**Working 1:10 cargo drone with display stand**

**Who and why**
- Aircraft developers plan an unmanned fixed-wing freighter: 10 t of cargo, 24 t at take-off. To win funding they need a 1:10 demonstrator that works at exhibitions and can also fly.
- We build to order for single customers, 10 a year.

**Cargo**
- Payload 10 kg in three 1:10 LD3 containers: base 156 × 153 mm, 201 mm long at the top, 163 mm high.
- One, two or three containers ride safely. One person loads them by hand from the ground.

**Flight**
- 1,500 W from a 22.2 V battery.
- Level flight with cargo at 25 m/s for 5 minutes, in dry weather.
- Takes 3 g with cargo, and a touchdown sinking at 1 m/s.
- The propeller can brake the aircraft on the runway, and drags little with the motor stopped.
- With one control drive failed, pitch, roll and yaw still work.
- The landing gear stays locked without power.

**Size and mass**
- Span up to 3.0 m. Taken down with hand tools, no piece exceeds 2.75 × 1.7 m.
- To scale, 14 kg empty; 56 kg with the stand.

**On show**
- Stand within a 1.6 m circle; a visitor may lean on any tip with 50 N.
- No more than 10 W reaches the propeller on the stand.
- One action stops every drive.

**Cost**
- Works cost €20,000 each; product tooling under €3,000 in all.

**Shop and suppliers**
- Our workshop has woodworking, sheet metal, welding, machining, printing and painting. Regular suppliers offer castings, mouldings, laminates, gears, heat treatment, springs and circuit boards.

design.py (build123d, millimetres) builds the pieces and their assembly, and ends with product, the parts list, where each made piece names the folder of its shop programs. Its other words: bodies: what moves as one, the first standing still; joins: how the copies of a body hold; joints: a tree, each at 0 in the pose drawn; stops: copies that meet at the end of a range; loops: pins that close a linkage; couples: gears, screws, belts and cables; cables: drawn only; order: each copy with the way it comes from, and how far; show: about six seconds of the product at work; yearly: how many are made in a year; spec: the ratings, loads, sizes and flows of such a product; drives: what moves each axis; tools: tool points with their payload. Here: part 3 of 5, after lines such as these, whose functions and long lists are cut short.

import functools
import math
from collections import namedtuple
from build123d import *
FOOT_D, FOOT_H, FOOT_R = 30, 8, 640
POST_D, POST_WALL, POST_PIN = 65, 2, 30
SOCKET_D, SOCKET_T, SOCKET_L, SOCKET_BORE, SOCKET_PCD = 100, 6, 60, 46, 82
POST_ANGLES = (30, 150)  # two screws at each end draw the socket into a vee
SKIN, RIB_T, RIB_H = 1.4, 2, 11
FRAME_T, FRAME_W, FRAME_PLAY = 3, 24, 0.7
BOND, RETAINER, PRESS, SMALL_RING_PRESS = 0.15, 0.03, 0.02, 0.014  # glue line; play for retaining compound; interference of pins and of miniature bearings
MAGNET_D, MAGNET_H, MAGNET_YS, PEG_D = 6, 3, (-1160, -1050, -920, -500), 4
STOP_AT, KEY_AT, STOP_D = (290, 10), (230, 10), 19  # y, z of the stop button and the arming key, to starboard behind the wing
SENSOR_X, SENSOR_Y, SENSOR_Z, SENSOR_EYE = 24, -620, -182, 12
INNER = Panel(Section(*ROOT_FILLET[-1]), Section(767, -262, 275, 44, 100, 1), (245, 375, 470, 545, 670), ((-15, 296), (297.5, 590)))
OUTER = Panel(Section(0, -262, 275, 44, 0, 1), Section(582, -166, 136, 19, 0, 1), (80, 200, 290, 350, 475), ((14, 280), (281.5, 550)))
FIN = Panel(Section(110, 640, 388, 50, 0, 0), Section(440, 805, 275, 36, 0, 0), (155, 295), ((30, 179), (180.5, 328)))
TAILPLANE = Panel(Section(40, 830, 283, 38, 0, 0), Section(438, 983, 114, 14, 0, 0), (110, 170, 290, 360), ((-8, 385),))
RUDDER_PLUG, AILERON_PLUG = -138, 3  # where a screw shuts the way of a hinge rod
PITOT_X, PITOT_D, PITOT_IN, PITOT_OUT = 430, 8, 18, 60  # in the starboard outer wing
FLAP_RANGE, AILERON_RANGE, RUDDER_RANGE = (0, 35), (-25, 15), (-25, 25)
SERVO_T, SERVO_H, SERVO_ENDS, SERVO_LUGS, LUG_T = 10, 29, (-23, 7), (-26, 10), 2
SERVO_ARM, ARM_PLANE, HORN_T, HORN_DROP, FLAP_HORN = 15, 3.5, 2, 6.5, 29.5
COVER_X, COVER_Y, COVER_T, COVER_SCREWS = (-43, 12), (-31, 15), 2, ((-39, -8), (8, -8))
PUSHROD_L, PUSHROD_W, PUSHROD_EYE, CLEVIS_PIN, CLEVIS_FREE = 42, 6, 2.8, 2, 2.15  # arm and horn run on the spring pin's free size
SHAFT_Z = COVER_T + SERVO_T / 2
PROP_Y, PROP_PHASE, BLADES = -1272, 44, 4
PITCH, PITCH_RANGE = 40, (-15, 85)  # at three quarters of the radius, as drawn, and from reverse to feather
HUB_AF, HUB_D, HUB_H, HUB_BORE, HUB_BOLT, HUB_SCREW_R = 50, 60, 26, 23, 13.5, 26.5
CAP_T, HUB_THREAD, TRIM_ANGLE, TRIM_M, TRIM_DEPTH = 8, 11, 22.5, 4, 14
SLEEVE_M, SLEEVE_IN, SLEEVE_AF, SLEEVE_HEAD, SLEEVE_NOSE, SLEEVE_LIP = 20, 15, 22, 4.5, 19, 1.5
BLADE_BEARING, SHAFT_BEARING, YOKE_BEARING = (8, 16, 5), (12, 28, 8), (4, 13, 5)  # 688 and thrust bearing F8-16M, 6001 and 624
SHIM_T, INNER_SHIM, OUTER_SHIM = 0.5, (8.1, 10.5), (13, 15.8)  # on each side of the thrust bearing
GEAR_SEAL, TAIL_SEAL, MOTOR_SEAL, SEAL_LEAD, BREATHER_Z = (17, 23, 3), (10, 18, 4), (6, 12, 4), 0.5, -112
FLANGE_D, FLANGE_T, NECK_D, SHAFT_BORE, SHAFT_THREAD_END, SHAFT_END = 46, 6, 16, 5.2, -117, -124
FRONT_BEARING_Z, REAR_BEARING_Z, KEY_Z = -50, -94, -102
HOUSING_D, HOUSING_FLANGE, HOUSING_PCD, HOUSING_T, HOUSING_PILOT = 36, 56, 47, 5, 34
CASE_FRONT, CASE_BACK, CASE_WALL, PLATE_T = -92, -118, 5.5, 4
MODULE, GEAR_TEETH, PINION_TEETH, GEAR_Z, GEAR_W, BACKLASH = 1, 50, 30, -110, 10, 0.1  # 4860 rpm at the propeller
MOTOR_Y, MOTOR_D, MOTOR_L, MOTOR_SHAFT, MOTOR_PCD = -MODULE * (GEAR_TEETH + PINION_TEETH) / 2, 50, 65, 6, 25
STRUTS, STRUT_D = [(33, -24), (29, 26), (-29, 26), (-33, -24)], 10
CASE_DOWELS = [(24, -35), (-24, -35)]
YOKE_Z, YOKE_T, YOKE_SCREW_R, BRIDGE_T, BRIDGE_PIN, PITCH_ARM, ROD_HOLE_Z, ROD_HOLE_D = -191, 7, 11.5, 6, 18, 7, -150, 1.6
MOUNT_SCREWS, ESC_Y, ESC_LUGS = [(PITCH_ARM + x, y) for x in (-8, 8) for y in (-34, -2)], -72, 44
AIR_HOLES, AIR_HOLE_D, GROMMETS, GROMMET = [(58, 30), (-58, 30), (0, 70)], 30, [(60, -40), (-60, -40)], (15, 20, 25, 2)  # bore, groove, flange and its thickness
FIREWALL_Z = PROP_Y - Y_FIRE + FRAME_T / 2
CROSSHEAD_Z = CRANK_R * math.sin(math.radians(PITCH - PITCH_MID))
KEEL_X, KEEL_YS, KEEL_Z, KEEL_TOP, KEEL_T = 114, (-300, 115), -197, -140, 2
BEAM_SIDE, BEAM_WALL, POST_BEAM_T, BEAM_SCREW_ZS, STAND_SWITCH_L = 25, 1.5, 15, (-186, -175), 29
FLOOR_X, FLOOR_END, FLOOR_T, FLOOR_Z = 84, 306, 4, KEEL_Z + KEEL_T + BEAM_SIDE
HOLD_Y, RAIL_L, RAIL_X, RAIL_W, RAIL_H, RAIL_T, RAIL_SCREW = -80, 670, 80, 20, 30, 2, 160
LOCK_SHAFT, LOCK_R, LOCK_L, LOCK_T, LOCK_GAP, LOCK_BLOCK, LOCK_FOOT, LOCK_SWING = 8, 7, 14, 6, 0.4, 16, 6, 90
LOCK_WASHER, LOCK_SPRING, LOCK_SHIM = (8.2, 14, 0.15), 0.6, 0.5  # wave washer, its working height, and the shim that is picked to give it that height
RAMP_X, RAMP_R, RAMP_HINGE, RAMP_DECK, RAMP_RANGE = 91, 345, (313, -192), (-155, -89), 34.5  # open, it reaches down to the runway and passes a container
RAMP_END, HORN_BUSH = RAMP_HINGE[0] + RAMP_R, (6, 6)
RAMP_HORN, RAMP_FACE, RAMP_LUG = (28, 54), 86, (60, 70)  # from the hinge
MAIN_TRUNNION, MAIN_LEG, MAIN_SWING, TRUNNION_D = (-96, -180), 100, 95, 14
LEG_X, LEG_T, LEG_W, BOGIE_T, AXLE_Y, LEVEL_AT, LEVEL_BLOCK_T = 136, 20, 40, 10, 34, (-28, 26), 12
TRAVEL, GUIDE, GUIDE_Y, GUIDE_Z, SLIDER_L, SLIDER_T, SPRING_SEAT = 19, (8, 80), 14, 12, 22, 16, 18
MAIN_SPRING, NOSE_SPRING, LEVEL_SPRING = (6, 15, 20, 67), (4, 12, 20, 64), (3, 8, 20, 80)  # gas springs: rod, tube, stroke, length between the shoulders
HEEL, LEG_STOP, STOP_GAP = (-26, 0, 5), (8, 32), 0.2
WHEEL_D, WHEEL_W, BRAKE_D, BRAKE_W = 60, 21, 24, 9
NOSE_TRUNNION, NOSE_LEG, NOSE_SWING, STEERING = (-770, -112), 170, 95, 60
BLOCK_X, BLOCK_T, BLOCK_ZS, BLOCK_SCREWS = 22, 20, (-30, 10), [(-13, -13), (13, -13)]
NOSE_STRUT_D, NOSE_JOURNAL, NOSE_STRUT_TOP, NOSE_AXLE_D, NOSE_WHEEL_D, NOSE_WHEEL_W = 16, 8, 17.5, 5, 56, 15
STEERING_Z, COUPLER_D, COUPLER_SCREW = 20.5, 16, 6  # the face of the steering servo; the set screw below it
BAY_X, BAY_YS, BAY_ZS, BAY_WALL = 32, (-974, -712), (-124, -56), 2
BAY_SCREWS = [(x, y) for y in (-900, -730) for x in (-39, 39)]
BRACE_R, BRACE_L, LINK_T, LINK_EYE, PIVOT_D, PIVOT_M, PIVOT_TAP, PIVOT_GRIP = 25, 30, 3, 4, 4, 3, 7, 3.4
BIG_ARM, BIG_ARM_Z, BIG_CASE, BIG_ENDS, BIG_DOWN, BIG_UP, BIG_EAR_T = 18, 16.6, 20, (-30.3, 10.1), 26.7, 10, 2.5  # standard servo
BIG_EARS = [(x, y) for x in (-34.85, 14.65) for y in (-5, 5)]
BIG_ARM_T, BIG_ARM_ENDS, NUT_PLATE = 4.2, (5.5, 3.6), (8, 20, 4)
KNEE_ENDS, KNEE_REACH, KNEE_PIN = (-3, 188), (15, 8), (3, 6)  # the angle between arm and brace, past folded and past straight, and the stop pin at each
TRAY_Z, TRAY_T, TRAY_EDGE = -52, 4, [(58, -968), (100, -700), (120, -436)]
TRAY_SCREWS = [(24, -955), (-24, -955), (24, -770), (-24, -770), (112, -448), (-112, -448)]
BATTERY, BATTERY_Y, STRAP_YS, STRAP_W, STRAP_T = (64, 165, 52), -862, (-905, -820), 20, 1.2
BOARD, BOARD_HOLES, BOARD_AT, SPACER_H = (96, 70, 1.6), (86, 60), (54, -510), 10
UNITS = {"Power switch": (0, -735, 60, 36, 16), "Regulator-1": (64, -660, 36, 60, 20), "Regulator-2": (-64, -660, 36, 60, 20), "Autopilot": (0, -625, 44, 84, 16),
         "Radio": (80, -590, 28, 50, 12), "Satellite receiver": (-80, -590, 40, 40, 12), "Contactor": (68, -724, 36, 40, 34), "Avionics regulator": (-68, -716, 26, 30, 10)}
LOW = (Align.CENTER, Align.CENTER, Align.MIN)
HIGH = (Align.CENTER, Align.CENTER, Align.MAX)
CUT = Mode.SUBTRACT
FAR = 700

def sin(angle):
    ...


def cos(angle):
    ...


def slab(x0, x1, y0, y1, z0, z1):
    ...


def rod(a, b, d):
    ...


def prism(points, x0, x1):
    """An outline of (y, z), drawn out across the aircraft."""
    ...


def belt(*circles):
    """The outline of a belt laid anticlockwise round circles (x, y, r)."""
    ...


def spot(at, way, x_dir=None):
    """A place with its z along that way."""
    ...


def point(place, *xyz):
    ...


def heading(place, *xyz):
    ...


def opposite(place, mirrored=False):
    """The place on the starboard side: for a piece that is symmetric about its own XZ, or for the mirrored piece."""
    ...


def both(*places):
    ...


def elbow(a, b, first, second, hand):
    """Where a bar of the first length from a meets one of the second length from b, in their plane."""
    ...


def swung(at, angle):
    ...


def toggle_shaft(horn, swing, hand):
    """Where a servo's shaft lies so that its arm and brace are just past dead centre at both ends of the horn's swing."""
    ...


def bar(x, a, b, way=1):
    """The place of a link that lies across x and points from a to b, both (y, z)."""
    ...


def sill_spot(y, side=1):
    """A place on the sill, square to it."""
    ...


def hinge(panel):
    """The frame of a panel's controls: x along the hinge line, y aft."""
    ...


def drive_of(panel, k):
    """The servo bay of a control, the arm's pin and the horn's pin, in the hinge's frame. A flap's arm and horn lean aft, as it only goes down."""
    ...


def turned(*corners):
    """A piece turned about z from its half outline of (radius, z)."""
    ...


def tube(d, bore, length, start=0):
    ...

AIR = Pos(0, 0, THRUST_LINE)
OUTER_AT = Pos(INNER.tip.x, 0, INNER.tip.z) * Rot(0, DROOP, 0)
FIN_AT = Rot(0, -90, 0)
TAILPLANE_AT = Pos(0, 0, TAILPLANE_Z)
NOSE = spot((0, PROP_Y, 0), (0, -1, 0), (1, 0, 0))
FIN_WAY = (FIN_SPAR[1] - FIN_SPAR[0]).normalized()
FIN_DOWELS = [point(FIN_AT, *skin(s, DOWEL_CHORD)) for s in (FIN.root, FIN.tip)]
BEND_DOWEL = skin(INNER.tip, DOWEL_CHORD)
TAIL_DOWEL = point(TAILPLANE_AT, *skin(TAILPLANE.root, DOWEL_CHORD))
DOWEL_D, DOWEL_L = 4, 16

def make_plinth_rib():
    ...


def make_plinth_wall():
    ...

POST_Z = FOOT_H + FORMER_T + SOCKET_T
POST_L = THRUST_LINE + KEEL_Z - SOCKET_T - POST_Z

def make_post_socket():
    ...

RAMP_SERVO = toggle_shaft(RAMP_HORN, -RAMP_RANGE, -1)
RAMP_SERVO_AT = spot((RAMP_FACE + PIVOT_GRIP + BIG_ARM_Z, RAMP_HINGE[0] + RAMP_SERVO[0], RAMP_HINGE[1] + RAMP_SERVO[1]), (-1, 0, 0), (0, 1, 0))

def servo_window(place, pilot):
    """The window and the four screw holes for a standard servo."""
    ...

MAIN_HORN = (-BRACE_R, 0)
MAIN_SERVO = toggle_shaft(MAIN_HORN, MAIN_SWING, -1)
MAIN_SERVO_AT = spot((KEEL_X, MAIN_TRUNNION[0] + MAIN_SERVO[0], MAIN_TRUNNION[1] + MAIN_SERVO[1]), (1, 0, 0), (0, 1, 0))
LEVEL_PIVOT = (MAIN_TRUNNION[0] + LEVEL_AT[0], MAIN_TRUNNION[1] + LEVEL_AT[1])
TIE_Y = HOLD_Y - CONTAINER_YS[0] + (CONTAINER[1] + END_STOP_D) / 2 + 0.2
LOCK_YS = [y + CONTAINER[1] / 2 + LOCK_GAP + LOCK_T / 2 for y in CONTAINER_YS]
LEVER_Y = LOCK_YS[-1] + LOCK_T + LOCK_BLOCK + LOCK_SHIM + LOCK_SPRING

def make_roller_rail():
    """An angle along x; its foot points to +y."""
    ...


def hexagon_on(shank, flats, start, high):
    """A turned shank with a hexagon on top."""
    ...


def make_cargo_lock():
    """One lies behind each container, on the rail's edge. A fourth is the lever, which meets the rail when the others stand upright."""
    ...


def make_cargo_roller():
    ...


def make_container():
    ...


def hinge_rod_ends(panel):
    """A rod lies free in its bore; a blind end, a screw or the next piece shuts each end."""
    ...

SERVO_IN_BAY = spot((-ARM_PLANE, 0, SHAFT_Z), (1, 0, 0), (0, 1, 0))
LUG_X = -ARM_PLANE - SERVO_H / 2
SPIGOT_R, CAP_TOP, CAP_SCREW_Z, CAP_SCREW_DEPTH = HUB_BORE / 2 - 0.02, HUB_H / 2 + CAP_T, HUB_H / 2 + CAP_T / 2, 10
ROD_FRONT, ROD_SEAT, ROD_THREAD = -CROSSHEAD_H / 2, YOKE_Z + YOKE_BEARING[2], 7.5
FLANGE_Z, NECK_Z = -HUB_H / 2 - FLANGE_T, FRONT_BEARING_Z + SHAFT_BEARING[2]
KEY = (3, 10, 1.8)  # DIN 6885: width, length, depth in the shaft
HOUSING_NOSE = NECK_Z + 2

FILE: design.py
def make_bearing_housing():
    bore, flange = (SHAFT_BEARING[1] - PRESS) / 2, CASE_FRONT + HOUSING_T
    pilot = HOUSING_PILOT / 2 - 0.02
    with BuildPart() as part:
        add(turned((bore + 0.4, REAR_BEARING_Z), (pilot - 0.4, REAR_BEARING_Z), (pilot, REAR_BEARING_Z + 0.4), (pilot, CASE_FRONT), (HOUSING_FLANGE / 2, CASE_FRONT), (HOUSING_FLANGE / 2, flange), (HOUSING_D / 2, flange),
                   (HOUSING_D / 2, HOUSING_NOSE - 1), (HOUSING_D / 2 - 1, HOUSING_NOSE), (bore - 2, HOUSING_NOSE), (bore - 2, NECK_Z), (bore, NECK_Z), (bore, REAR_BEARING_Z + 0.4)))
        with PolarLocations(HOUSING_PCD / 2, 4, 45):
            Hole(4.5 / 2, FAR)
    return part.part


SPACER_Z = REAR_BEARING_Z + SHAFT_BEARING[2]


def make_bearing_spacer():
    return tube(NECK_D, SHAFT_BEARING[0] + 0.2, FRONT_BEARING_Z - SPACER_Z)


CASE_R = 34
CASE_OUTLINE = [*((*at, 7) for at in STRUTS[:2]), (0, 0, CASE_R), *((*at, 7) for at in STRUTS[2:]), (0, MOTOR_Y, 22)]
CASE_POCKET, PINION_POCKET, CASE_HOLE, PILOT_DEPTH, CASE_DOWEL = 28, 17.5, GEAR_SEAL[1], 2.2, (3, 8)


def make_gear_case():
    with BuildPart() as part:
        with BuildSketch(Plane.XY.offset(CASE_BACK)):
            add(Face(belt(*CASE_OUTLINE)))
            Circle(CASE_HOLE / 2, mode=CUT)
            with Locations(*STRUTS):
                Circle(4.5 / 2, mode=CUT)
            with PolarLocations(HOUSING_PCD / 2, 4, 45):
                Circle(4 / 2, mode=CUT)
        extrude(amount=CASE_FRONT - CASE_BACK)
        with BuildSketch(Plane.XY.offset(CASE_BACK)):
            Circle(CASE_POCKET)
            with Locations((0, MOTOR_Y / 2)):
                SlotCenterToCenter(-MOTOR_Y, 2 * PINION_POCKET, rotation=90)
        extrude(amount=CASE_FRONT - CASE_WALL - CASE_BACK, mode=CUT)
        with Locations((0, 0, CASE_FRONT)):
            Cylinder(HOUSING_PILOT / 2, PILOT_DEPTH, align=HIGH, mode=CUT)
        with Locations(*[(*at, CASE_BACK) for at in CASE_DOWELS]):
            Cylinder((CASE_DOWEL[0] - PRESS) / 2, CASE_DOWEL[1] - 2, align=LOW, mode=CUT)
        add(rod((0, 0, BREATHER_Z), (0, CASE_R, BREATHER_Z), 5), mode=CUT)
    return part.part


def make_breather():
    return hexagon_on([(0, -4.5), (2.5, -4.5), (2.5, 0), (0, 0)], 8, 0, 4)


def make_seal(bore, outside, width):
    """Its lip faces +z."""
    a, b = bore / 2, outside / 2
    return turned((a + 0.4, 0), (b, 0), (b, width), (b - 0.9, width), (b - 0.9, 1), (a + 1.2, 1), (a + 1, width - 0.3), (a, width - 0.3), (a, width - 1.3))


MOTOR_SCREWS = [(MOTOR_PCD / 2 * cos(a), MOTOR_Y + MOTOR_PCD / 2 * sin(a)) for a in (45, 135, 225, 315)]


def make_motor_plate():
    with BuildPart() as part:
        with BuildSketch():
            add(Face(belt(*CASE_OUTLINE)))
            Circle(TAIL_SEAL[1] / 2, mode=CUT)
            with Locations((0, MOTOR_Y)):
                Circle(MOTOR_SEAL[1] / 2, mode=CUT)
            with Locations(*STRUTS):
                Circle(4.5 / 2, mode=CUT)
            with Locations(*CASE_DOWELS):
                Circle(CASE_DOWEL[0] / 2 + 0.05, mode=CUT)
        extrude(amount=PLATE_T)
        with Locations(*[(*at, PLATE_T) for at in MOTOR_SCREWS]):
            CounterSinkHole(3.4 / 2, 6.8 / 2, counter_sink_angle=90)
    return part.part


def gear_outline(teeth):
    """Involute teeth of 20 degrees, one on +x."""
    pitch = MODULE * teeth / 2
    base, tip, root = pitch * cos(20), pitch + MODULE, pitch - 1.25 * MODULE
    involute = lambda r: math.tan(math.acos(min(base / r, 1))) - math.acos(min(base / r, 1))
    half = lambda r: math.degrees((math.pi * MODULE / 2 - BACKLASH) / (2 * pitch) + involute(pitch) - involute(r))
    at = lambda r, a: (r * cos(a), r * sin(a))
    edges, step = [], 360 / teeth
    for a in (k * step for k in range(teeth)):
        edges += [Edge.make_three_point_arc(*(at(r, a - half(r)) for r in (root, pitch, tip))), Edge.make_line(at(tip, a - half(tip)), at(tip, a + half(tip))),
                  Edge.make_three_point_arc(*(at(r, a + half(r)) for r in (tip, pitch, root))), Edge.make_line(at(root, a + half(root)), at(root, a + step - half(root)))]
    return Face(Wire(edges))


GEAR_HOLES, GEAR_HOLE_R, GEAR_HOLE_D, GEAR_BORE, KEYWAY_TO = 6, 15.5, 9, SHAFT_BEARING[0] + RETAINER, 7.4


def make_propeller_gear():
    with BuildPart() as part:
        with BuildSketch(Plane.XY.offset(GEAR_Z)):
            add(gear_outline(GEAR_TEETH))
            with PolarLocations(GEAR_HOLE_R, GEAR_HOLES, 30):
                Circle(GEAR_HOLE_D / 2, mode=CUT)
        extrude(amount=GEAR_W)
        add(tube(GEAR_SEAL[0], 0, REAR_BEARING_Z - GEAR_Z, GEAR_Z))
        chamfer(part.edges().sort_by(Axis.Z)[-1], SEAL_LEAD)
        with BuildSketch():
            Circle(GEAR_BORE / 2)
            Rectangle(KEYWAY_TO, KEY[0], align=(Align.MIN, Align.CENTER))
        extrude(amount=SHAFT_END, mode=CUT)
    return part.part


PINION_HUB, PINION_Z, PINION_SCREW_Z = 16, CASE_BACK + 0.5, GEAR_Z - 3.8


def make_pinion():
    with BuildPart() as part:
        with BuildSketch(Plane.XY.offset(GEAR_Z)):
            add(gear_outline(PINION_TEETH))
        extrude(amount=GEAR_W + 0.5)
        add(tube(PINION_HUB, 0, GEAR_Z - PINION_Z, PINION_Z))
        add([rod((0, 0, 0), (0, 0, CASE_BACK), MOTOR_SHAFT), rod((0, 0, PINION_SCREW_Z), (PINION_HUB, 0, PINION_SCREW_Z), 4)], mode=CUT)
    return part.part


def make_motor_stator():
    with BuildPart() as part:
        add(turned((3.1, 0), (MOTOR_D / 2 - 3, 0), (MOTOR_D / 2, -3), (MOTOR_D / 2, -10), (20.5, -10), (20.5, 8 - MOTOR_L), (3.1, 8 - MOTOR_L)))
        with PolarLocations(MOTOR_PCD / 2, 4, 45):
            Hole(3 / 2, 6)
    return part.part


def make_motor_rotor():
    r = MOTOR_SHAFT / 2
    with BuildPart() as part:
        add(turned((0, 22), (r, 22), (r, 7 - MOTOR_L), (21, 7 - MOTOR_L), (21, -10.6), (MOTOR_D / 2, -10.6), (MOTOR_D / 2, 3 - MOTOR_L), (MOTOR_D / 2 - 3, -MOTOR_L), (0, -MOTOR_L)))
        add(slab(r - 0.5, r + 1, -r, r, 5, 23), mode=CUT)  # flat for the set screw
    return part.part


MOTOR_Z = CASE_BACK - PLATE_T
STRUT_L, STRUT_TAP = MOTOR_Z - FIREWALL_Z, 14


def make_engine_strut():
    """Tapped M4 at both ends."""
    r = STRUT_D / 2
    return turned((2, 0), (r, 0), (r, STRUT_L), (2, STRUT_L), (2, STRUT_L - STRUT_TAP), (0, STRUT_L - STRUT_TAP), (0, STRUT_TAP), (2, STRUT_TAP))


YOKE_SCREWS, BRIDGE_TAP = [(YOKE_SCREW_R, 0), (-YOKE_SCREW_R, 0)], 8


def make_pitch_yoke():
    """It slides on the two upper struts. The bearing carries thrust only: it finds its place in the seat, and the bridge keeps it there."""
    with BuildPart() as part:
        with BuildSketch(Plane.XY.offset(YOKE_Z)):
            add(Face(belt((0, 0, YOKE_SCREW_R + 1), (*STRUTS[1], 7), (*STRUTS[2], 7))))
        extrude(amount=YOKE_T)
        add([rod((*at, YOKE_Z - 7), (*at, YOKE_Z + 14), STRUT_D + 5) for at in STRUTS[1:3]])
        add([rod((*at, 0), (*at, -FAR), STRUT_D + 0.6) for at in STRUTS[1:3]] + [rod((*at, 0), (*at, -FAR), 3.4) for at in YOKE_SCREWS], mode=CUT)
        add([rod((0, 0, 0), (0, 0, -FAR), YOKE_BEARING[1] - 3), rod((0, 0, ROD_SEAT), (0, 0, -FAR), YOKE_BEARING[1] + 0.2)], mode=CUT)
    return part.part


def make_pitch_bridge():
    """Its toes push on the bearing's outer ring, and it spans the rod's nut so that the servo pushes in line; y points aft."""
    toe, window, outside = YOKE_BEARING[1] / 2 - 1.5, YOKE_SCREW_R - 3.5, YOKE_SCREW_R + 3.5
    half = [(window, BRIDGE_PIN - 4), (window, 2), (toe, 2), (toe, 0), (outside, 0), (outside, BRIDGE_PIN - 1), (toe, BRIDGE_PIN + 4)]
    with BuildPart() as part:
        with BuildSketch():
            Polygon(*half, *[(-x, y) for x, y in half[::-1]], align=None)
            with Locations((0, BRIDGE_PIN)):
                Circle(PIVOT_M / 2, mode=CUT)
        extrude(amount=BRIDGE_T / 2, both=True)
        add([rod((x, 0, 0), (x, BRIDGE_TAP, 0), 3) for x, _ in YOKE_SCREWS], mode=CUT)
    return part.part


PITCH_DECK = -BRIDGE_T / 2 - PIVOT_GRIP - BIG_ARM_Z
PITCH_SERVO_AT = spot((PITCH_ARM, PITCH_DECK, YOKE_Z - BRIDGE_PIN - BRACE_L), (0, 1, 0), (0, 0, -1))


def make_pitch_servo_mount():
    """A shelf on the firewall, in which the servo stands upright."""
    x0, x1 = PITCH_ARM - BIG_CASE / 2 - 4, PITCH_ARM + BIG_CASE / 2 + 4
    low, high, foot, front = MOUNT_SCREWS[0][1] - 6, MOUNT_SCREWS[1][1] + 6, FIREWALL_Z + 8, PITCH_SERVO_AT.position.Z - BIG_EARS[0][0] + 5
    side = [(low, FIREWALL_Z), (high, FIREWALL_Z), (high, foot), (PITCH_DECK, foot + 9), (PITCH_DECK, front), (PITCH_DECK - 7, front), (low, front - 20)]
    with BuildPart() as part:
        add(prism(side, x0, x1))
        add([slab(x0 + 3, x1 - 3, PITCH_DECK, FAR, foot, 0), slab(x0 + 3, x1 - 3, -FAR, PITCH_DECK - 8, foot, 0)], mode=CUT)
        add(servo_window(PITCH_SERVO_AT, 2.3) + [rod((*at, FIREWALL_Z), (*at, foot), 2.3) for at in MOUNT_SCREWS], mode=CUT)
    return part.part


def make_speed_controller():
    with BuildPart() as part:
        with BuildSketch():
            SlotCenterToCenter(2 * ESC_LUGS, 9)
            with GridLocations(2 * ESC_LUGS, 0, 2, 1):
                Circle(3.4 / 2, mode=CUT)
        extrude(amount=2)
        Box(76, 34, 20, align=LOW)
        with Locations((0, 0, 20)):
            with GridLocations(0, 5, 1, 6):
                Box(76, 2.5, 8, mode=CUT)
    return part.part


# Landing gear. Each leg slides on an oil-damped gas spring; a main leg takes 7.5 J, the loaded aircraft sinking at 1 m/s, with 450 N

def make_trunnion():
    groove, outer = TRUNNION_CLIP[0] / 2, CLIP_X + CLIP_GROOVE
    half = [(TRUNNION_D / 2, CLIP_X), (groove, CLIP_X), (groove, outer), (TRUNNION_D / 2, outer), (TRUNNION_D / 2, TRUNNION_END - 0.6), (TRUNNION_D / 2 - 0.6, TRUNNION_END), (0, TRUNNION_END)]
    return turned(*half, *[(r, -z) for r, z in half[::-1]])


LEG_OUT = LEG_X + LEG_T
CLIP_X, TRUNNION_END, BOGIE_X = LEG_OUT + 0.2, LEG_OUT + 4, LEG_OUT + 0.1
TRUNNION_CLIP, CLIP_GROOVE = (12, 23, 1.3), 1.5  # DIN 6799


def make_trunnion_spacer():
    return tube(TRUNNION_D + 4, TRUNNION_D + 0.2, LEG_X - KEEL_X - LEVEL_BLOCK_T - 0.1)


LEG_BUSH, SLIDER_X = (TRUNNION_D, 18, LEG_T), SPRING_SEAT + MAIN_SPRING[3]
LEG_END, GUIDE_TOP, CHANNEL_W, CHANNEL_R = SLIDER_X - TRAVEL, SLIDER_X + SLIDER_L - GUIDE[1], MAIN_SPRING[1] + 0.6, 3.5
SHOULDER = (6, GUIDE_Y, LEG_W / 2 - GUIDE_Y)
LEG_OUTLINE = [HEEL, (SHOULDER[0], -GUIDE_Y, SHOULDER[2]), (LEG_END - 2, 2 - LEG_W / 2, 2), (LEG_END - 2, LEG_W / 2 - 2, 2), SHOULDER]


def leg_stop():
    """Where the stop pin stands, as y, z from the trunnion: against the flank of the heel when the leg is down."""
    run, rise = SHOULDER[0] - HEEL[0], SHOULDER[1]
    flank = math.degrees(math.atan2(rise, run) + math.asin((SHOULDER[2] - HEEL[2]) / math.hypot(run, rise)))
    x, y = swung((2, HEEL[2] + LEG_STOP[0] / 2 + STOP_GAP), flank)
    return swung((-HEEL[0] - x, y), MAIN_SWING)


LEG_STOP_AT = leg_stop()


def make_level_block():
    """It sits on the trunnion, and takes the bending of the level post and of the leg's stop pin off the keel's wall."""
    with BuildPart() as part:
        with BuildSketch() as outline:
            add(Face(belt((0, 0, 10), (*LEG_STOP_AT, 8))))
            add(Face(belt((*LEG_STOP_AT, 8), (*LEVEL_AT, 7))))
            fillet(outline.vertices().sort_by_distance((0.6 * LEVEL_AT[0], 0.75 * LEVEL_AT[1], 0))[0], 7)
            for at, d in (((0, 0), TRUNNION_D + RETAINER), (LEVEL_AT, LEVEL_POST_D + RETAINER), (LEG_STOP_AT, LEG_STOP[0] - PRESS)):
                with Locations(at):
                    Circle(d / 2, mode=CUT)
        extrude(amount=LEVEL_BLOCK_T / 2, both=True)
    return part.part


def make_main_leg():
    """It swings 5 degrees past upright, so that weight and drag press its heel on the stop pin. The gas spring lies in its channel, between two greased guide bores."""
    with BuildPart() as part:
        with BuildSketch():
            add(Face(belt(*LEG_OUTLINE)))
            Circle(LEG_BUSH[1] / 2, mode=CUT)
            with Locations((BRACE_R, 0)):
                Circle(HORN_BUSH[0] / 2 + 0.05, mode=CUT)
        extrude(amount=LEG_T)
        with BuildSketch(Plane.XY.offset(GUIDE_Z - CHANNEL_W / 2)):
            with Locations((SPRING_SEAT, 0)):
                RectangleRounded(MAIN_LEG, CHANNEL_W, CHANNEL_R, align=(Align.MIN, Align.CENTER))
        extrude(amount=LEG_T, mode=CUT)
        add(rod((0, 0, GUIDE_Z), (SPRING_SEAT, 0, GUIDE_Z), 5), mode=CUT)
        add([rod((GUIDE_TOP - TRAVEL - 1, y, GUIDE_Z), (LEG_END, y, GUIDE_Z), GUIDE[0] + 0.1) for y in (GUIDE_Y, -GUIDE_Y)], mode=CUT)
    return part.part


def make_leg_slider():
    """It carries the guide rods and the wheel beam, in the leg's coordinates."""
    with BuildPart() as part:
        with BuildSketch(Plane.YZ.offset(SLIDER_X)):
            with Locations((0, GUIDE_Z)):
                Rectangle(LEG_W, SLIDER_T)
                with GridLocations(2 * GUIDE_Y, 0, 2, 1):
                    Circle((GUIDE[0] - PRESS) / 2, mode=CUT)
        extrude(amount=SLIDER_L)
        add([rod((SLIDER_X, 0, GUIDE_Z), (SLIDER_X + STUD_TAP, 0, GUIDE_Z), 5), rod((MAIN_LEG, 0, 0), (MAIN_LEG, 0, LEG_T), 8)], mode=CUT)
    return part.part


STUD_L, STUD_TAP = 5, 8


def make_spring_tube(size, stud=0):
    """A gas spring lies along z, from the shoulder of its tube."""
    shaft, outside, stroke, length = size
    r, bore, end = outside / 2, shaft / 2 + 0.05, length - stroke
    top = [(0, -stud), (2.5, -stud), (2.5, 0)] if stud else [(0, 0)]
    return turned(*top, (0.55 * r, 0), (r, 0.45 * r), (r, end), (bore, end), (bore, 4), (0, 4))


def make_spring_rod(size, stud=0):
    shaft, _, stroke, length = size
    tip = [(2.5, length), (2.5, length + stud), (0, length + stud)] if stud else [(0, length)]
    return turned((0, 4 + stroke), (shaft / 2, 4 + stroke), (shaft / 2, length), *tip)


NOSE_EYE, NOSE_EYE_PIN = 7, (3, NOSE_STRUT_D)


def make_nose_spring_tube():
    with BuildPart() as part:
        add([make_spring_tube(NOSE_SPRING), tube(NOSE_EYE, 0, -NOSE_EYE)])
        add(rod((-NOSE_EYE, 0, -NOSE_EYE / 2), (NOSE_EYE, 0, -NOSE_EYE / 2), NOSE_EYE_PIN[0] + 0.2), mode=CUT)
    return part.part


def make_nose_spring_rod():
    return make_spring_rod((*NOSE_SPRING[:3], NOSE_SPRING[3] + STUD_L))


def with_eye(half, x, way):
    """A half of the gas spring that keeps the wheel beam level, and lets it rock and rise on the runway; along x, from eye to eye."""
    neck = (MAIN_LEG - LEVEL_SPRING[3]) / 2
    with BuildPart() as part:
        add(spot((neck, 0, 0), (1, 0, 0)) * half)
        with BuildSketch():
            with Locations((x, 0)):
                Circle(LINK_EYE)
                with Locations((way * neck / 2, 0)):
                    Rectangle(neck, 5)
                Circle(PIVOT_D / 2, mode=CUT)
        extrude(amount=LINK_T / 2 + 0.1, both=True)
    return part.part


def make_level_link():
    return with_eye(make_spring_tube(LEVEL_SPRING), 0, 1)


def make_level_rod():
    return with_eye(make_spring_rod(LEVEL_SPRING), MAIN_LEG, -1)


AXLE_BOSS, TORQUE_TAP = 8, 19
BOGIE_OUTLINE, BOGIE_BUSH, BOGIE_END = [(0, 0, 10), (AXLE_Y, 0, AXLE_BOSS), (*LEVEL_AT, 5), (-AXLE_Y, 0, AXLE_BOSS)], (10, 12, 10), AXLE_Y + AXLE_BOSS


def make_wheel_beam():
    """A screw from each end passes through the stub axle, keeps it in and takes the brake's torque."""
    with BuildPart() as part:
        with BuildSketch():
            add(Face(belt(*BOGIE_OUTLINE[1:], BOGIE_OUTLINE[0])))
            Circle(BOGIE_BUSH[1] / 2, mode=CUT)
            with GridLocations(2 * AXLE_Y, 0, 2, 1):
                Circle((6 + RETAINER) / 2, mode=CUT)
            with Locations(LEVEL_AT):
                Circle(PIVOT_M / 2, mode=CUT)
        extrude(amount=BOGIE_T / 2, both=True)
        add([rod((way * BOGIE_END, 0, 0), (way * (BOGIE_END - TORQUE_TAP), 0, 0), 3) for way in (1, -1)], mode=CUT)
    return part.part


def link(outline, stops=()):
    with BuildPart() as part:
        with BuildSketch():
            add(Face(belt(*outline)))
            for at, d in (((0, 0), PIVOT_D), ((BRACE_L, 0), PIVOT_D), *((at, KNEE_PIN[0] - PRESS) for at in stops)):
                with Locations(at):
                    Circle(d / 2, mode=CUT)
        extrude(amount=LINK_T / 2, both=True)
    return part.part


def make_brace():
    return link([(0, 0, LINK_EYE), (BRACE_L, 0, LINK_EYE)])


def knee_stops():
    """Where the two stop pins stand in a lock brace: against the flanks of the servo's arm."""
    taper = math.degrees(math.asin((BIG_ARM_ENDS[0] - BIG_ARM_ENDS[1]) / BIG_ARM))
    return [swung((reach, way * (BIG_ARM_ENDS[1] + KNEE_PIN[0] / 2)), knee + way * taper) for knee, reach, way in zip(KNEE_ENDS, KNEE_REACH, (-1, 1))]


KNEE_STOPS = knee_stops()


def make_lock_brace():
    return link([(0, 0, LINK_EYE + 0.5), *((*at, LINK_EYE) for at in KNEE_STOPS[::-1]), (BRACE_L, 0, LINK_EYE)], KNEE_STOPS)

PIVOT_JOURNAL, PIVOT_RELIEF, PIVOT_NECK, PIVOT_HEAD = PIVOT_D / 2 - 0.025, 1.1, 2.3, (5.5, 1.5)


def make_pivot_pin():
    """A shoulder screw, M3, with a low hexagon head."""
    r, neck = PIVOT_M / 2, PIVOT_NECK / 2
    return hexagon_on([(0, -BIG_ARM_T), (r - 0.3, -BIG_ARM_T), (r, 0.3 - BIG_ARM_T), (r, -PIVOT_RELIEF), (neck, -PIVOT_RELIEF), (neck, 0), (PIVOT_JOURNAL, 0), (PIVOT_JOURNAL, PIVOT_GRIP), (0, PIVOT_GRIP)],
                      PIVOT_HEAD[0], PIVOT_GRIP, PIVOT_HEAD[1])


LEVEL_POST_L, LEVEL_POST_D, LEVEL_POST_STUD = BOGIE_X - PIVOT_GRIP - KEEL_X, 8, 7


def make_level_post():
    """M4 through the keel."""
    r = LEVEL_POST_D / 2
    return turned((0, -LEVEL_POST_STUD), (1.6, -LEVEL_POST_STUD), (2, 0.4 - LEVEL_POST_STUD), (2, 0), (r, 0), (r, LEVEL_POST_L), (PIVOT_M / 2, LEVEL_POST_L), (PIVOT_M / 2, LEVEL_POST_L - PIVOT_TAP), (0, LEVEL_POST_L - PIVOT_TAP))


def make_wheel_brake():
    end = BRAKE_W + WHEEL_W + 0.4
    with BuildPart() as part:
        add(turned((0, -9), (3, -9), (3, 0), (7, 0), (7, 2), (BRAKE_D / 2, 2), (BRAKE_D / 2, BRAKE_W), (3, BRAKE_W), (3, end - 2), (5, end - 2), (5, end), (0, end)))
        add(rod((-4, 0, -BOGIE_T / 2), (4, 0, -BOGIE_T / 2), 3.1), mode=CUT)
    return part.part


def make_wheel_hub():
    a, b = BRAKE_W + 0.2, BRAKE_W + WHEEL_W
    return turned((3.05, a), (17, a), (17, b), (14, b), (12, b - 4), (6, b - 4), (6, b - 1.8), (3.05, b - 1.8))


def tyre(d, bore, width, start=0):
    with BuildPart() as part:
        add(tube(d, bore, width, start))
        fillet(part.edges().filter_by(GeomType.CIRCLE).group_by(SortBy.RADIUS)[-1], 0.4 * width)
    return part.part


def make_main_tyre():
    return tyre(WHEEL_D, 34, WHEEL_W - 0.2, BRAKE_W + 0.2)


def make_nose_wheel():
    return tyre(NOSE_WHEEL_D, NOSE_AXLE_D + 0.1, NOSE_WHEEL_W)


NOSE_HORN = swung((0, -BRACE_R), -NOSE_SWING)
NOSE_SERVO = toggle_shaft(NOSE_HORN, NOSE_SWING, -1)
NOSE_SERVO_AT = spot((BLOCK_X + PIVOT_GRIP + BIG_ARM_Z, NOSE_TRUNNION[0] + NOSE_SERVO[0], NOSE_TRUNNION[1] + NOSE_SERVO[1]), (-1, 0, 0), (0, 1, 0))
BAY_LEAD = (NOSE_TRUNNION[0] + 20, NOSE_TRUNNION[1] + 28)


def make_nose_gear_bay():
    (y0, y1), (low, high), x = BAY_YS, BAY_ZS, BAY_X + BAY_WALL
    at = NOSE_SERVO_AT.position
    with BuildPart() as part:
        add(slab(-x, x, y0 - BAY_WALL, y1 + BAY_WALL, low, high))
        add([slab(u * 0.8, u * 1.15, v - 6, v + 6, low, low + 3) for u, v in BAY_SCREWS] + [rod((u, v, high - 1), (u, v, TRAY_Z), 8) for u, v in TRAY_SCREWS[:4]])
        add(slab(BAY_X, at.X - BIG_EAR_T, at.Y + BIG_ENDS[0] - 9, at.Y + BIG_ENDS[1] + 9, low, at.Z + 15))
        add(slab(-BAY_X, BAY_X, y0, y1, low - 1, high - BAY_WALL), mode=CUT)
        add([rod((side * (BLOCK_X + 0.2), *NOSE_TRUNNION), (side * x, *NOSE_TRUNNION), 13) for side in (1, -1)] + [rod((u, v, high - 5), (u, v, high), 8) for u, v in TRAY_SCREWS[:4]])
        add(Pos(0, *NOSE_TRUNNION) * slab(BLOCK_X, BLOCK_X + PIVOT_GRIP + 0.5, -8, 0, -8, 8), mode=CUT)  # the lock brace passes here
        add([rod((-FAR, *NOSE_TRUNNION), (FAR, *NOSE_TRUNNION), 6.2), rod((-FAR, *BAY_LEAD), (0, *BAY_LEAD), 8)], mode=CUT)
        add([rod((u, v, low - 1), (u, v, low + 4), 3.4) for u, v in BAY_SCREWS] + [rod((u, v, high - 6), (u, v, 0), 2.3) for u, v in TRAY_SCREWS[:4]], mode=CUT)
        add(servo_window(NOSE_SERVO_AT, 2.3), mode=CUT)
        with BuildSketch(Plane.YZ.offset(BAY_X - 1)):  # lets the servo's arm through
            add(Face(belt((at.Y, at.Z, 7), (*NOSE_BRACE[0], 5))))
        extrude(amount=12, mode=CUT)
    return part.part


STRUT_BUSH = (8, 10, 10, 15)  # bore, outside, length, flange


def make_nose_trunnion():
    """As it stands with the leg down."""
    with BuildPart() as part:
        with Locations((0, 0, sum(BLOCK_ZS) / 2)):
            Box(2 * BLOCK_X, BLOCK_T, BLOCK_ZS[1] - BLOCK_ZS[0])
        Hole(STRUT_BUSH[1] / 2)
        add([rod((-BLOCK_X, 0, 0), (BLOCK_X, 0, 0), 5), rod((BLOCK_X - PIVOT_TAP, 0, -BRACE_R), (BLOCK_X, 0, -BRACE_R), PIVOT_M)], mode=CUT)
        add([rod((x, -BLOCK_T, z), (x, BLOCK_T, z), 3) for x, z in BLOCK_SCREWS], mode=CUT)
    return part.part


STRUT_SEAT, STRUT_FOOT, STRUT_JOURNAL = BLOCK_ZS[0] - 1, -NOSE_LEG - 7, NOSE_JOURNAL / 2 - 0.02
BARREL_BORE, BARREL_FLOOR, BARREL_MOUTH, BARREL_SLOT = NOSE_SPRING[1] + 0.1, STRUT_SEAT - 5, 7 + TRAVEL - NOSE_LEG, 5.6
PISTON_R, PISTON_TOP, PISTON_SCREW_Z = BARREL_BORE / 2 - 0.03, BARREL_FLOOR - NOSE_EYE - NOSE_SPRING[3], BARREL_MOUTH + 10
EYE_PIN_Z = BARREL_FLOOR - NOSE_EYE / 2


def make_nose_strut():
    """The gas spring and the piston lie in its bore. The head of a screw in the piston runs in its slot, steers the wheels and keeps the piston in."""
    r, journal, bore = NOSE_STRUT_D / 2, STRUT_JOURNAL, BARREL_BORE / 2
    with BuildPart() as part:
        add(turned((0, BARREL_FLOOR), (bore, BARREL_FLOOR), (bore, BARREL_MOUTH), (r - 0.5, BARREL_MOUTH), (r, BARREL_MOUTH + 0.5), (r, STRUT_SEAT), (journal, STRUT_SEAT), (journal, NOSE_STRUT_TOP - 0.3),
                   (journal - 0.3, NOSE_STRUT_TOP), (0, NOSE_STRUT_TOP)))
        with BuildSketch(Plane.XZ):
            with Locations((0, PISTON_SCREW_Z + TRAVEL / 2)):
                SlotCenterToCenter(TRAVEL, BARREL_SLOT, rotation=90)
        extrude(amount=-r, mode=CUT)
        add(rod((-r, 0, EYE_PIN_Z), (r, 0, EYE_PIN_Z), NOSE_EYE_PIN[0] - PRESS), mode=CUT)
    return part.part


def make_nose_piston():
    r, shank, foot = NOSE_STRUT_D / 2, PISTON_R, BARREL_MOUTH - TRAVEL
    with BuildPart() as part:
        add(turned((0, STRUT_FOOT), (r - 1, STRUT_FOOT), (r, STRUT_FOOT + 1), (r, foot), (shank, foot), (shank, PISTON_TOP - 0.5), (shank - 0.5, PISTON_TOP), (0, PISTON_TOP)))
        add([rod((-r, 0, -NOSE_LEG), (r, 0, -NOSE_LEG), NOSE_AXLE_D + RETAINER), rod((0, -r, PISTON_SCREW_Z), (0, r, PISTON_SCREW_Z), 3)], mode=CUT)
        add(rod((0, 0, PISTON_TOP), (0, 0, PISTON_TOP - STUD_TAP), NOSE_SPRING[0]), mode=CUT)
    return part.part


NOSE_WHEEL_X = NOSE_STRUT_D / 2 + 0.3
AXLE_CLIP = NOSE_WHEEL_X + NOSE_WHEEL_W + 0.2
AXLE_END = AXLE_CLIP + 2.3


def make_nose_axle():
    r = NOSE_AXLE_D / 2
    half = [(r, AXLE_CLIP), (2, AXLE_CLIP), (2, AXLE_CLIP + 0.8), (r, AXLE_CLIP + 0.8), (r, AXLE_END - 0.3), (r - 0.3, AXLE_END), (0, AXLE_END)]
    return turned(*half, *[(u, -z) for u, z in half[::-1]])


STEERING_SERVO_AT = spot((0, 0, STEERING_Z), (0, 0, -1), (1, 0, 0))
STEERING_LUG_Z = STEERING_Z + SERVO_H / 2


def make_steering_mount():
    y = BLOCK_T / 2
    with BuildPart() as part:
        with BuildSketch(Plane.XZ.offset(-y)):
            add(Face(belt((*BLOCK_SCREWS[0], 5), (*BLOCK_SCREWS[1], 5), (SERVO_LUGS[1], STEERING_LUG_Z, 4), (SERVO_LUGS[0], STEERING_LUG_Z, 3.5))))
            with Locations(*BLOCK_SCREWS):
                Circle(3.4 / 2, mode=CUT)
        extrude(amount=-3)
        add([rod((x, LUG_T / 2, STEERING_LUG_Z), (x, y + 1, STEERING_LUG_Z), 5.4) for x in SERVO_LUGS])
        add([rod((x, 0, STEERING_LUG_Z), (x, 7, STEERING_LUG_Z), 1.7) for x in SERVO_LUGS], mode=CUT)
    return part.part


# Equipment

BOARD_SCREWS = [(side * BOARD_AT[0] + u * BOARD_HOLES[0] / 2, BOARD_AT[1] + v * BOARD_HOLES[1] / 2) for side in (1, -1) for u in (1, -1) for v in (1, -1)]
STRAP_X = BATTERY[0] / 2 + TRAY_T / 2


def make_equipment_tray():
    with BuildPart() as part:
        with BuildSketch():
            Polygon(*TRAY_EDGE, *[(-x, y) for x, y in TRAY_EDGE[::-1]], align=None)
            with Locations(*TRAY_SCREWS, *BOARD_SCREWS):
                Circle(3.4 / 2, mode=CUT)
            with Locations(*[(side * STRAP_X, y) for side in (1, -1) for y in STRAP_YS]):
                Rectangle(TRAY_T, STRAP_W, mode=CUT)
            with Locations(*[(side * x, y) for side in (1, -1) for x, y in TRAY_WAYS]):
                Circle(8, mode=CUT)
        extrude(amount=TRAY_T)
    return part.part


TRAY_WAYS = [(45, -572), (66, -760), (60, -452)]  # cable ways


def make_servo_board():
    with BuildPart() as part:
        with BuildSketch():
            RectangleRounded(*BOARD[:2], 3)
            with GridLocations(*BOARD_HOLES, 2, 2):
                Circle(3.2 / 2, mode=CUT)
        extrude(amount=BOARD[2])
    return part.part


def make_unit(wide, long, high):
    with BuildPart() as part:
        with BuildSketch():
            RectangleRounded(wide, long, 3)
        extrude(amount=high)
        chamfer(part.edges().group_by(Axis.Z)[-1], 1)
    return part.part


def make_battery_strap():
    high = BATTERY[2] + TRAY_T
    with BuildPart() as part:
        with BuildSketch(Plane.XZ):
            with Locations((0, high / 2)):
                RectangleRounded(BATTERY[0] + 2 * STRAP_T, high + 2 * STRAP_T, STRAP_T)
                Rectangle(BATTERY[0], high, mode=CUT)
        extrude(amount=STRAP_W / 2, both=True)
    return part.part


def make_down_sensor():
    with BuildPart() as part:
        add(make_unit(36, 26, 20))
        Cylinder(SENSOR_EYE / 2, 8, align=HIGH)
    return part.part


def panel_switch(*head):
    """M19 x 1 behind its bezel."""
    return turned(*head, (7.5, 1.8), (10.5, 1.8), (11, 0), (STOP_D / 2, 0), (STOP_D / 2, -20), (7.5, -20), (7.5, -30), (0, -30))


def make_stop_button():
    return panel_switch((0, 14), (8, 13.5), (12.5, 11), (12.5, 7), (7.5, 7))


def make_key_switch():
    with BuildPart() as part:
        add(panel_switch((0, 2.6), (7.5, 2.6)))
        Box(1.6, 8, 8, mode=CUT)
    return part.part


def make_stand_switch():
    """Its plunger, at the origin, is pressed in by the post's socket."""
    return turned((0, 0), (1, 0), (1, KEEL_T + 0.5), (2.5, KEEL_T + 0.5), (2.5, STAND_SWITCH_L), (0, STAND_SWITCH_L))


def make_air_data_probe():
    r = PITOT_D / 2
    return turned((0, -PITOT_IN), (r, -PITOT_IN), (r, 6), (2, 12), (2, PITOT_OUT - 2), (1, PITOT_OUT), (0.5, PITOT_OUT), (0.5, PITOT_OUT - 6), (0, PITOT_OUT - 6))


# Standard parts

def make_cap_screw(d, length):
    head, key = {3: (5.5, 2.5), 4: (7, 3), 5: (8.5, 4), 6: (10, 5)}[d]
    return socket_screw([(head / 2, 0), (head / 2, 0.9 * d), (head / 2 - 0.1 * d, d), (0, d)], d, length, key)


def make_button_screw(d, length):
    return socket_screw([(0.9 * d, 0), (0.9 * d, 0.1 * d), (0.7 * d, 0.38 * d), (0.4 * d, 0.55 * d), (0, 0.55 * d)], d, length, 0.66 * d)


def make_sunk_screw(d, length):
    with BuildPart() as part:
        add(turned((0, 0), (0, -length), (0.4 * d, -length), (d / 2, 0.1 * d - length), (d / 2, -0.62 * d), (1.12 * d, 0)))
        with BuildSketch():
            RegularPolygon((d + 1) / 4, 6, major_radius=False)
        extrude(amount=-0.4 * d, mode=CUT)
    return part.part


def socket_screw(head, d, length, key, seat=0):
    with BuildPart() as part:
        add(turned((0, -length), (0.4 * d, -length), (d / 2, 0.1 * d - length), (d / 2, 0), *head))
        with BuildSketch(Plane.XY.offset(head[-1][1])):
            RegularPolygon(key / 2, 6, major_radius=False)
        extrude(amount=-0.5 * (head[-1][1] - seat), mode=CUT)
    return part.part


def make_shoulder_screw(d, length):
    """ISO 7379; the shoulder's length lies in the upper part of its tolerance."""
    m, shank, head, high, key = {6: (5, 9.5, 10, 4.5, 3), 10: (8, 13, 16, 7, 5)}[d]
    r, top = d / 2 - 0.02, length + 0.2
    return socket_screw([(r, 0), (r, top), (head / 2, top), (head / 2, top + high), (0, top + high)], m, shank, key, top)


def make_grommet():
    bore, groove, flange, lip = GROMMET
    with BuildPart() as part:
        with Locations((0, 0, lip / 2), (0, 0, -FRAME_T - lip / 2)):
            Cylinder(flange / 2, lip)
        fillet(part.edges().filter_by(GeomType.CIRCLE), 0.4 * lip)
        Cylinder(groove / 2, FRAME_T, align=HIGH)
        Hole(bore / 2)
        fillet([edge for edge in part.edges().filter_by(GeomType.CIRCLE) if abs(edge.radius - bore / 2) < 0.01], 0.2 * lip)
    return part.part


def make_spring_pin(d, length, wall):
    """ISO 13337, as it sits in its hole."""
    with BuildPart() as part:
        Cylinder(d / 2, length, align=HIGH)
        chamfer(part.edges().filter_by(GeomType.CIRCLE), 1.5 * wall, wall / 2)
        Hole(d / 2 - wall)
        add(slab(-0.06 * d, 0.06 * d, -d, 0, -length, 0), mode=CUT)
    return part.part


def make_standoff(d, flats, length):
    with BuildPart() as part:
        Cylinder(0.59 * flats, length, align=LOW)
        chamfer(part.edges().filter_by(GeomType.CIRCLE), 0.08 * flats)
        with BuildSketch():
            RegularPolygon(flats / 2, 6, major_radius=False, rotation=30)
            Circle(d / 2, mode=CUT)
        extrude(amount=length, mode=Mode.INTERSECT)
    return part.part


def make_set_screw(d, length):
    with BuildPart() as part:
        add(turned((0, 0), (0, -length), (0.38 * d, -length), (d / 2, 0.12 * d - length), (d / 2, 0)))
        with BuildSketch():
            RegularPolygon(d / 4, 6, major_radius=False)
        extrude(amount=-0.4 * length, mode=CUT)
    return part.part


def make_tapping_screw(d, length):
    r, high = 0.95 * d, 0.83 * d
    with BuildPart() as part:
        add(turned((0, -length), (0.1 * d, -length), (d / 2, 0.8 * d - length), (d / 2, 0), (r, 0), (r, 0.6 * high), (0.65 * r, high), (0, high)))
        with Locations((0, 0, high)):
            for turn in (0, 90):
                Box(d, 0.22 * d, high, rotation=(0, 0, turn), mode=CUT)
    return part.part


def make_nut(d, flats, high):
    with BuildPart() as part:
        with BuildSketch():
            RegularPolygon(flats / 2, 6, major_radius=False)
            Circle(d / 2, mode=CUT)
        extrude(amount=high)
    return part.part


def make_dowel(d, length):
    c = 0.1 * d
    return turned((0, 0), (d / 2 - c, 0), (d / 2, c), (d / 2, length - c), (d / 2 - c, length), (0, length))


def make_inner_ring(bore, outside, width):
    return tube(bore + 0.32 * (outside - bore), bore, width)


def make_outer_ring(bore, outside, width):
    return tube(outside, bore + 0.32 * (outside - bore) + 0.1, width)


def make_e_clip(groove, outside, thick):
    with BuildPart() as part:
        with BuildSketch():
            Circle(outside / 2)
            Circle(groove / 2, mode=CUT)
            Rectangle(outside, 0.84 * groove, align=(Align.MIN, Align.CENTER), mode=CUT)
        extrude(amount=thick)
    return part.part


def make_wave_washer():
    """Three waves; 1.08 high when free."""
    bore, outside, thick = LOCK_WASHER
    rise = (LOCK_SPRING - thick) / 2
    rims = [Edge.make_spline([(d / 2 * cos(a), d / 2 * sin(a), rise + rise * cos(3 * a)) for a in range(0, 360, 10)], periodic=True) for d in (bore, outside)]
    with BuildPart() as part:
        extrude(Face.make_surface_from_curves(*rims), amount=thick, dir=(0, 0, 1))
    return part.part


def make_flanged_bush():
    bore, outside, length, flange = (size / 2 for size in STRUT_BUSH)
    return turned((bore, 1), (bore, 1 - 2 * length), (outside, 1 - 2 * length), (outside, 0), (flange, 0), (flange, 1))


def make_key():
    with BuildPart() as part:
        with BuildSketch():
            SlotOverall(KEY[1], KEY[0])
        extrude(amount=KEY[0])
    return part.part


def make_foot():
    return turned((0, 0), (0, -FOOT_H), (0.42 * FOOT_D, -FOOT_H), (FOOT_D / 2, 0))


# Places of the copies

UP, AFT, PORT = Vector(0, 0, 1), Vector(0, 1, 0), Vector(1, 0, 0)
FLIP = Rot(180, 0, 0)


def upright(x, y, z, way=1):
    return spot((x, y, z), (0, 0, way), (1, 0, 0))


def sideways(x, at, way=1):
    return spot((x, *at), (way, 0, 0), (0, 1, 0))


def frame_at(y):
    return AIR * spot((0, y + FRAME_T / 2, 0), (0, -1, 0), (1, 0, 0))


def aboard(places):
    return [AIR * place for place in places]


def ahead(places):
    return [AIR * NOSE * place for place in places]


SOCKET_HOLES = [(SOCKET_PCD / 2 * cos(a), SOCKET_PCD / 2 * sin(a)) for a in (45, 135, 225, 315)]
POST_SCREWS = [Rot(0, 0, a) * spot((POST_D / 2, 0, POST_Z + z), PORT) for z in (POST_PIN, POST_L - POST_PIN) for a in POST_ANGLES]
FLANGE_FACE = FRAME_T / 2 + RIB_T
MAGNETS = [sill_spot(y, hand) * turn for turn in (FLIP, Location()) for y in MAGNET_YS for hand in (1, -1)]

# Controls: name, panel and its place, number on the panel, side, range
Control = namedtuple("Control", "name panel at k side limits")
PAIRED = [("Inner flap", INNER, Location(), 0, FLAP_RANGE), ("Outer flap", INNER, Location(), 1, FLAP_RANGE), ("Inner aileron", OUTER, OUTER_AT, 0, AILERON_RANGE),
          ("Outer aileron", OUTER, OUTER_AT, 1, AILERON_RANGE), ("Elevator", TAILPLANE, TAILPLANE_AT, 0, AILERON_RANGE)]
SIDES = {1: "port", -1: "starboard"}
CONTROLS = [Control(f"{name} {SIDES[side]}", panel, at, k, side, limits) for side in SIDES for name, panel, at, k, limits in PAIRED]
CONTROLS += [Control(f"{name} rudder", FIN, FIN_AT, k, -1, RUDDER_RANGE) for k, name in enumerate(("Lower", "Upper"))]


def sided(side, place, mirrored=False):
    return AIR * (place if side > 0 else opposite(place, mirrored))


def hinged(c, place=Location(), mirrored=False):
    """A place in the frame of a control's hinge."""
    return sided(c.side, c.at * Location(hinge(c.panel)) * place, mirrored)


Linkage = namedtuple("Linkage", "bay servo arm pushrod pins lug_screws cover_screws")


def linkage(drive, put):
    x, shaft = drive.bay.position.X, point(drive.bay, 0, 0, SHAFT_Z)
    return Linkage(put(drive.bay, True), put(drive.bay * SERVO_IN_BAY), put(bar(x - ARM_PLANE, (shaft.Y, shaft.Z), drive.arm)), put(bar(x, drive.arm, drive.horn)),
                   [put(sideways(x - PUSHROD_W / 2, at)) for at in (drive.arm, drive.horn)], [put(drive.bay * Pos(LUG_X, y, SHAFT_Z + LUG_T / 2)) for y in SERVO_LUGS],
                   [put(drive.bay * upright(u, v, 0, -1)) for u, v in COVER_SCREWS])


LINKAGES = [linkage(drive_of(c.panel, c.k), functools.partial(hinged, c)) for c in CONTROLS]
AT = {c.name: hinged(c, mirrored=True) for c in CONTROLS}
HINGE_RODS = {c.name: hinged(c, spot((hinge_rod_ends(c.panel)[0], 0, 0), PORT)) for c in CONTROLS if c.k == 0}
JOINT_DOWELS = [*both(spot(BEND_DOWEL - PORT * DOWEL_L / 2, PORT), spot(TAIL_DOWEL - PORT * DOWEL_L / 2, PORT)), *(spot(at - FIN_WAY * DOWEL_L / 2, FIN_WAY) for at in FIN_DOWELS)]
ROD_SCREWS = [hinged(c, spot((RUDDER_PLUG if c.panel is FIN else AILERON_PLUG, 0, 0), -PORT)) for c in CONTROLS if c.k == 0 and c.panel in (OUTER, FIN)]

# Propeller
ROTOR = AIR * NOSE * Rot(0, 0, PROP_PHASE)
SLIDER = ROTOR * Pos(0, 0, CROSSHEAD_Z)
YOKE = AIR * NOSE * Pos(0, 0, CROSSHEAD_Z)
ARMS = [ROTOR * Rot(0, 0, 90 * k) for k in range(BLADES)]
BLADES_AT = [arm * Rot(PITCH, 0, 0) for arm in ARMS]
ROOTS = [arm * spot((SLEEVE_IN, 0, 0), PORT) for arm in ARMS]
ROOT_STEP, THRUST_WASHER = BLADE_BEARING[2] + SHIM_T, 1.5
BLADE_BEARINGS = [root * Pos(0, 0, k * ROOT_STEP) for root in ROOTS for k in (0, 2)]
TRIM_SCREWS = [arm * Rot(0, 0, TRIM_ANGLE) * spot((HUB_D / 2 - 1, 0, CAP_SCREW_Z), PORT) for arm in ARMS]
SHAFT_BEARINGS = ahead([Pos(0, 0, z) for z in (FRONT_BEARING_Z, REAR_BEARING_Z)])
PINION_TURN = 270 + 180 / PINION_TEETH - (PROP_PHASE + 90) % (360 / GEAR_TEETH) * GEAR_TEETH / PINION_TEETH  # a gap meets the gear's tooth
MOTOR = AIR * NOSE * Pos(0, MOTOR_Y, 0) * Rot(0, 0, PINION_TURN)


def brace_pins(pivot, servo, horn, hand=1):
    """The pin on a servo's arm and the one on what it moves, as (y, z)."""
    at = lambda offset: (pivot[0] + offset[0], pivot[1] + offset[1])
    return elbow(at(servo), at(horn), BIG_ARM, BRACE_L, hand), at(horn)


# Landing gear and ramp. Arm and brace fold past dead centre when these are up, and straighten past it when they are down.
# The load then presses the arm on a stop pin in the brace, which locks them without power.
MAIN_BRACE = brace_pins(MAIN_TRUNNION, MAIN_SERVO, MAIN_HORN)
NOSE_BRACE = brace_pins(NOSE_TRUNNION, NOSE_SERVO, NOSE_HORN, -1)
RAMP_BRACE = brace_pins(RAMP_HINGE, RAMP_SERVO, RAMP_HORN, -1)
Retract = namedtuple("Retract", "servo arm brace arm_pin horn_pin")


def retract(servo, pins, put):
    x, y, z = servo.position
    way = round(heading(servo, 0, 0, 1).X)
    face = x + way * BIG_ARM_Z
    return Retract(*map(put, (servo, bar(x, (y, z), pins[0], way), bar(face + way * PIVOT_GRIP / 2, *pins), sideways(face, pins[0], way), sideways(face + way * PIVOT_GRIP, pins[1], -way))))


RETRACTS = [retract(at, pins, functools.partial(sided, side)) for at, pins, side in
            ((MAIN_SERVO_AT, MAIN_BRACE, 1), (MAIN_SERVO_AT, MAIN_BRACE, -1), (NOSE_SERVO_AT, NOSE_BRACE, 1), (RAMP_SERVO_AT, RAMP_BRACE, 1))]
Toggle = namedtuple("Toggle", "brace stops axis turn")


def toggle(k, servo, horn, swing, hand):
    """A lock brace and its stop pins, and the axis and angle through which the servo turns from lock to lock."""
    brace = spot(k.brace.position, PORT * hand, heading(k.brace, 1, 0, 0))
    toward_arm = -heading(k.arm_pin, 0, 0, 1)
    pins = elbow(servo, horn, BIG_ARM, BRACE_L, hand), elbow(servo, swung(horn, swing), BIG_ARM, BRACE_L, hand)
    up, down = (math.degrees(math.atan2(z - servo[1], y - servo[0])) for y, z in pins)
    return Toggle(brace, [spot(point(brace, *at, 0) - toward_arm * LINK_T / 2, toward_arm) for at in KNEE_STOPS], PORT * hand, round(hand * (down - up) % 360, 1))


TOGGLES = [*(toggle(k, MAIN_SERVO, MAIN_HORN, MAIN_SWING, 1) for k in RETRACTS[:2]), toggle(RETRACTS[2], NOSE_SERVO, NOSE_HORN, NOSE_SWING, -1), toggle(RETRACTS[3], RAMP_SERVO, RAMP_HORN, -RAMP_RANGE, -1)]
PITCH_FRAME = spot((0, 0, 0), (1, 0, 0), (0, 1, 0))  # the same servo, arm and brace push the pitch bridge, on upright pins
PITCH_SERVO, PITCH_HORN = PITCH_FRAME.inverse() * PITCH_SERVO_AT, (YOKE_Z - BRIDGE_PIN + CROSSHEAD_Z, 0)
RETRACTS.append(retract(PITCH_SERVO, (elbow(tuple(PITCH_SERVO.position)[1:], PITCH_HORN, PITCH_ARM, BRACE_L, -1), PITCH_HORN), lambda place: AIR * NOSE * PITCH_FRAME * place))
FOOT_AT = (MAIN_TRUNNION[0] - MAIN_LEG, MAIN_TRUNNION[1])
LEG_AT = bar(LEG_X, MAIN_TRUNNION, FOOT_AT)
LEVEL_END = (FOOT_AT[0] + LEVEL_AT[0], FOOT_AT[1] + LEVEL_AT[1])
WHEELS = [sided(side, sideways(BOGIE_X + BOGIE_T, (FOOT_AT[0] + y, FOOT_AT[1]))) for side in SIDES for y in (-AXLE_Y, AXLE_Y)]
LEVEL_PINS = [sided(side, place) for side in SIDES for place in (sideways(KEEL_X + LEVEL_POST_L, LEVEL_PIVOT), sideways(BOGIE_X, LEVEL_END, -1))]
NOSE_LEG_AT = AIR * Pos(0, *NOSE_TRUNNION) * Rot(-NOSE_SWING, 0, 0)
RAMP_PIN_L = 24

# Hold and equipment
DECK = FLOOR_Z + FLOOR_T
RAILS = [AIR * Pos(side * RAIL_X, HOLD_Y, DECK) * Rot(0, 0, side * 90) for side in SIDES]
TIE_YS = (HOLD_Y - TIE_Y, HOLD_Y + TIE_Y)
TRAY_TOP = TRAY_Z + TRAY_T
BOARDS = [AIR * Pos(side * BOARD_AT[0], BOARD_AT[1], TRAY_TOP + SPACER_H) for side in SIDES]
ON_TRAY = {name: AIR * Pos(x, y, TRAY_TOP) for name, (x, y, *_) in UNITS.items()}
LOCK_AXIS = AIR * Pos(-RAIL_X - LOCK_R, 0, DECK + RAIL_H + LOCK_R)
LOCKS = [LOCK_AXIS * spot((0, y, 0), AFT, -PORT if y == LEVER_Y else PORT) for y in (*LOCK_YS, LEVER_Y)]

if __name__ == "__main__":
    socket, wall, rail = make_post_socket(), make_plinth_wall(), make_roller_rail()
    rib, foot, magnet, roller, container, lock = make_plinth_rib(), make_foot(), tube(MAGNET_D, 0, MAGNET_H), make_cargo_roller(), make_container(), make_cargo_lock()
    small_screw, short_screw, long_screw = make_tapping_screw(2.2, 6.5), make_tapping_screw(2.9, 6.5), make_tapping_screw(2.9, 9.5)
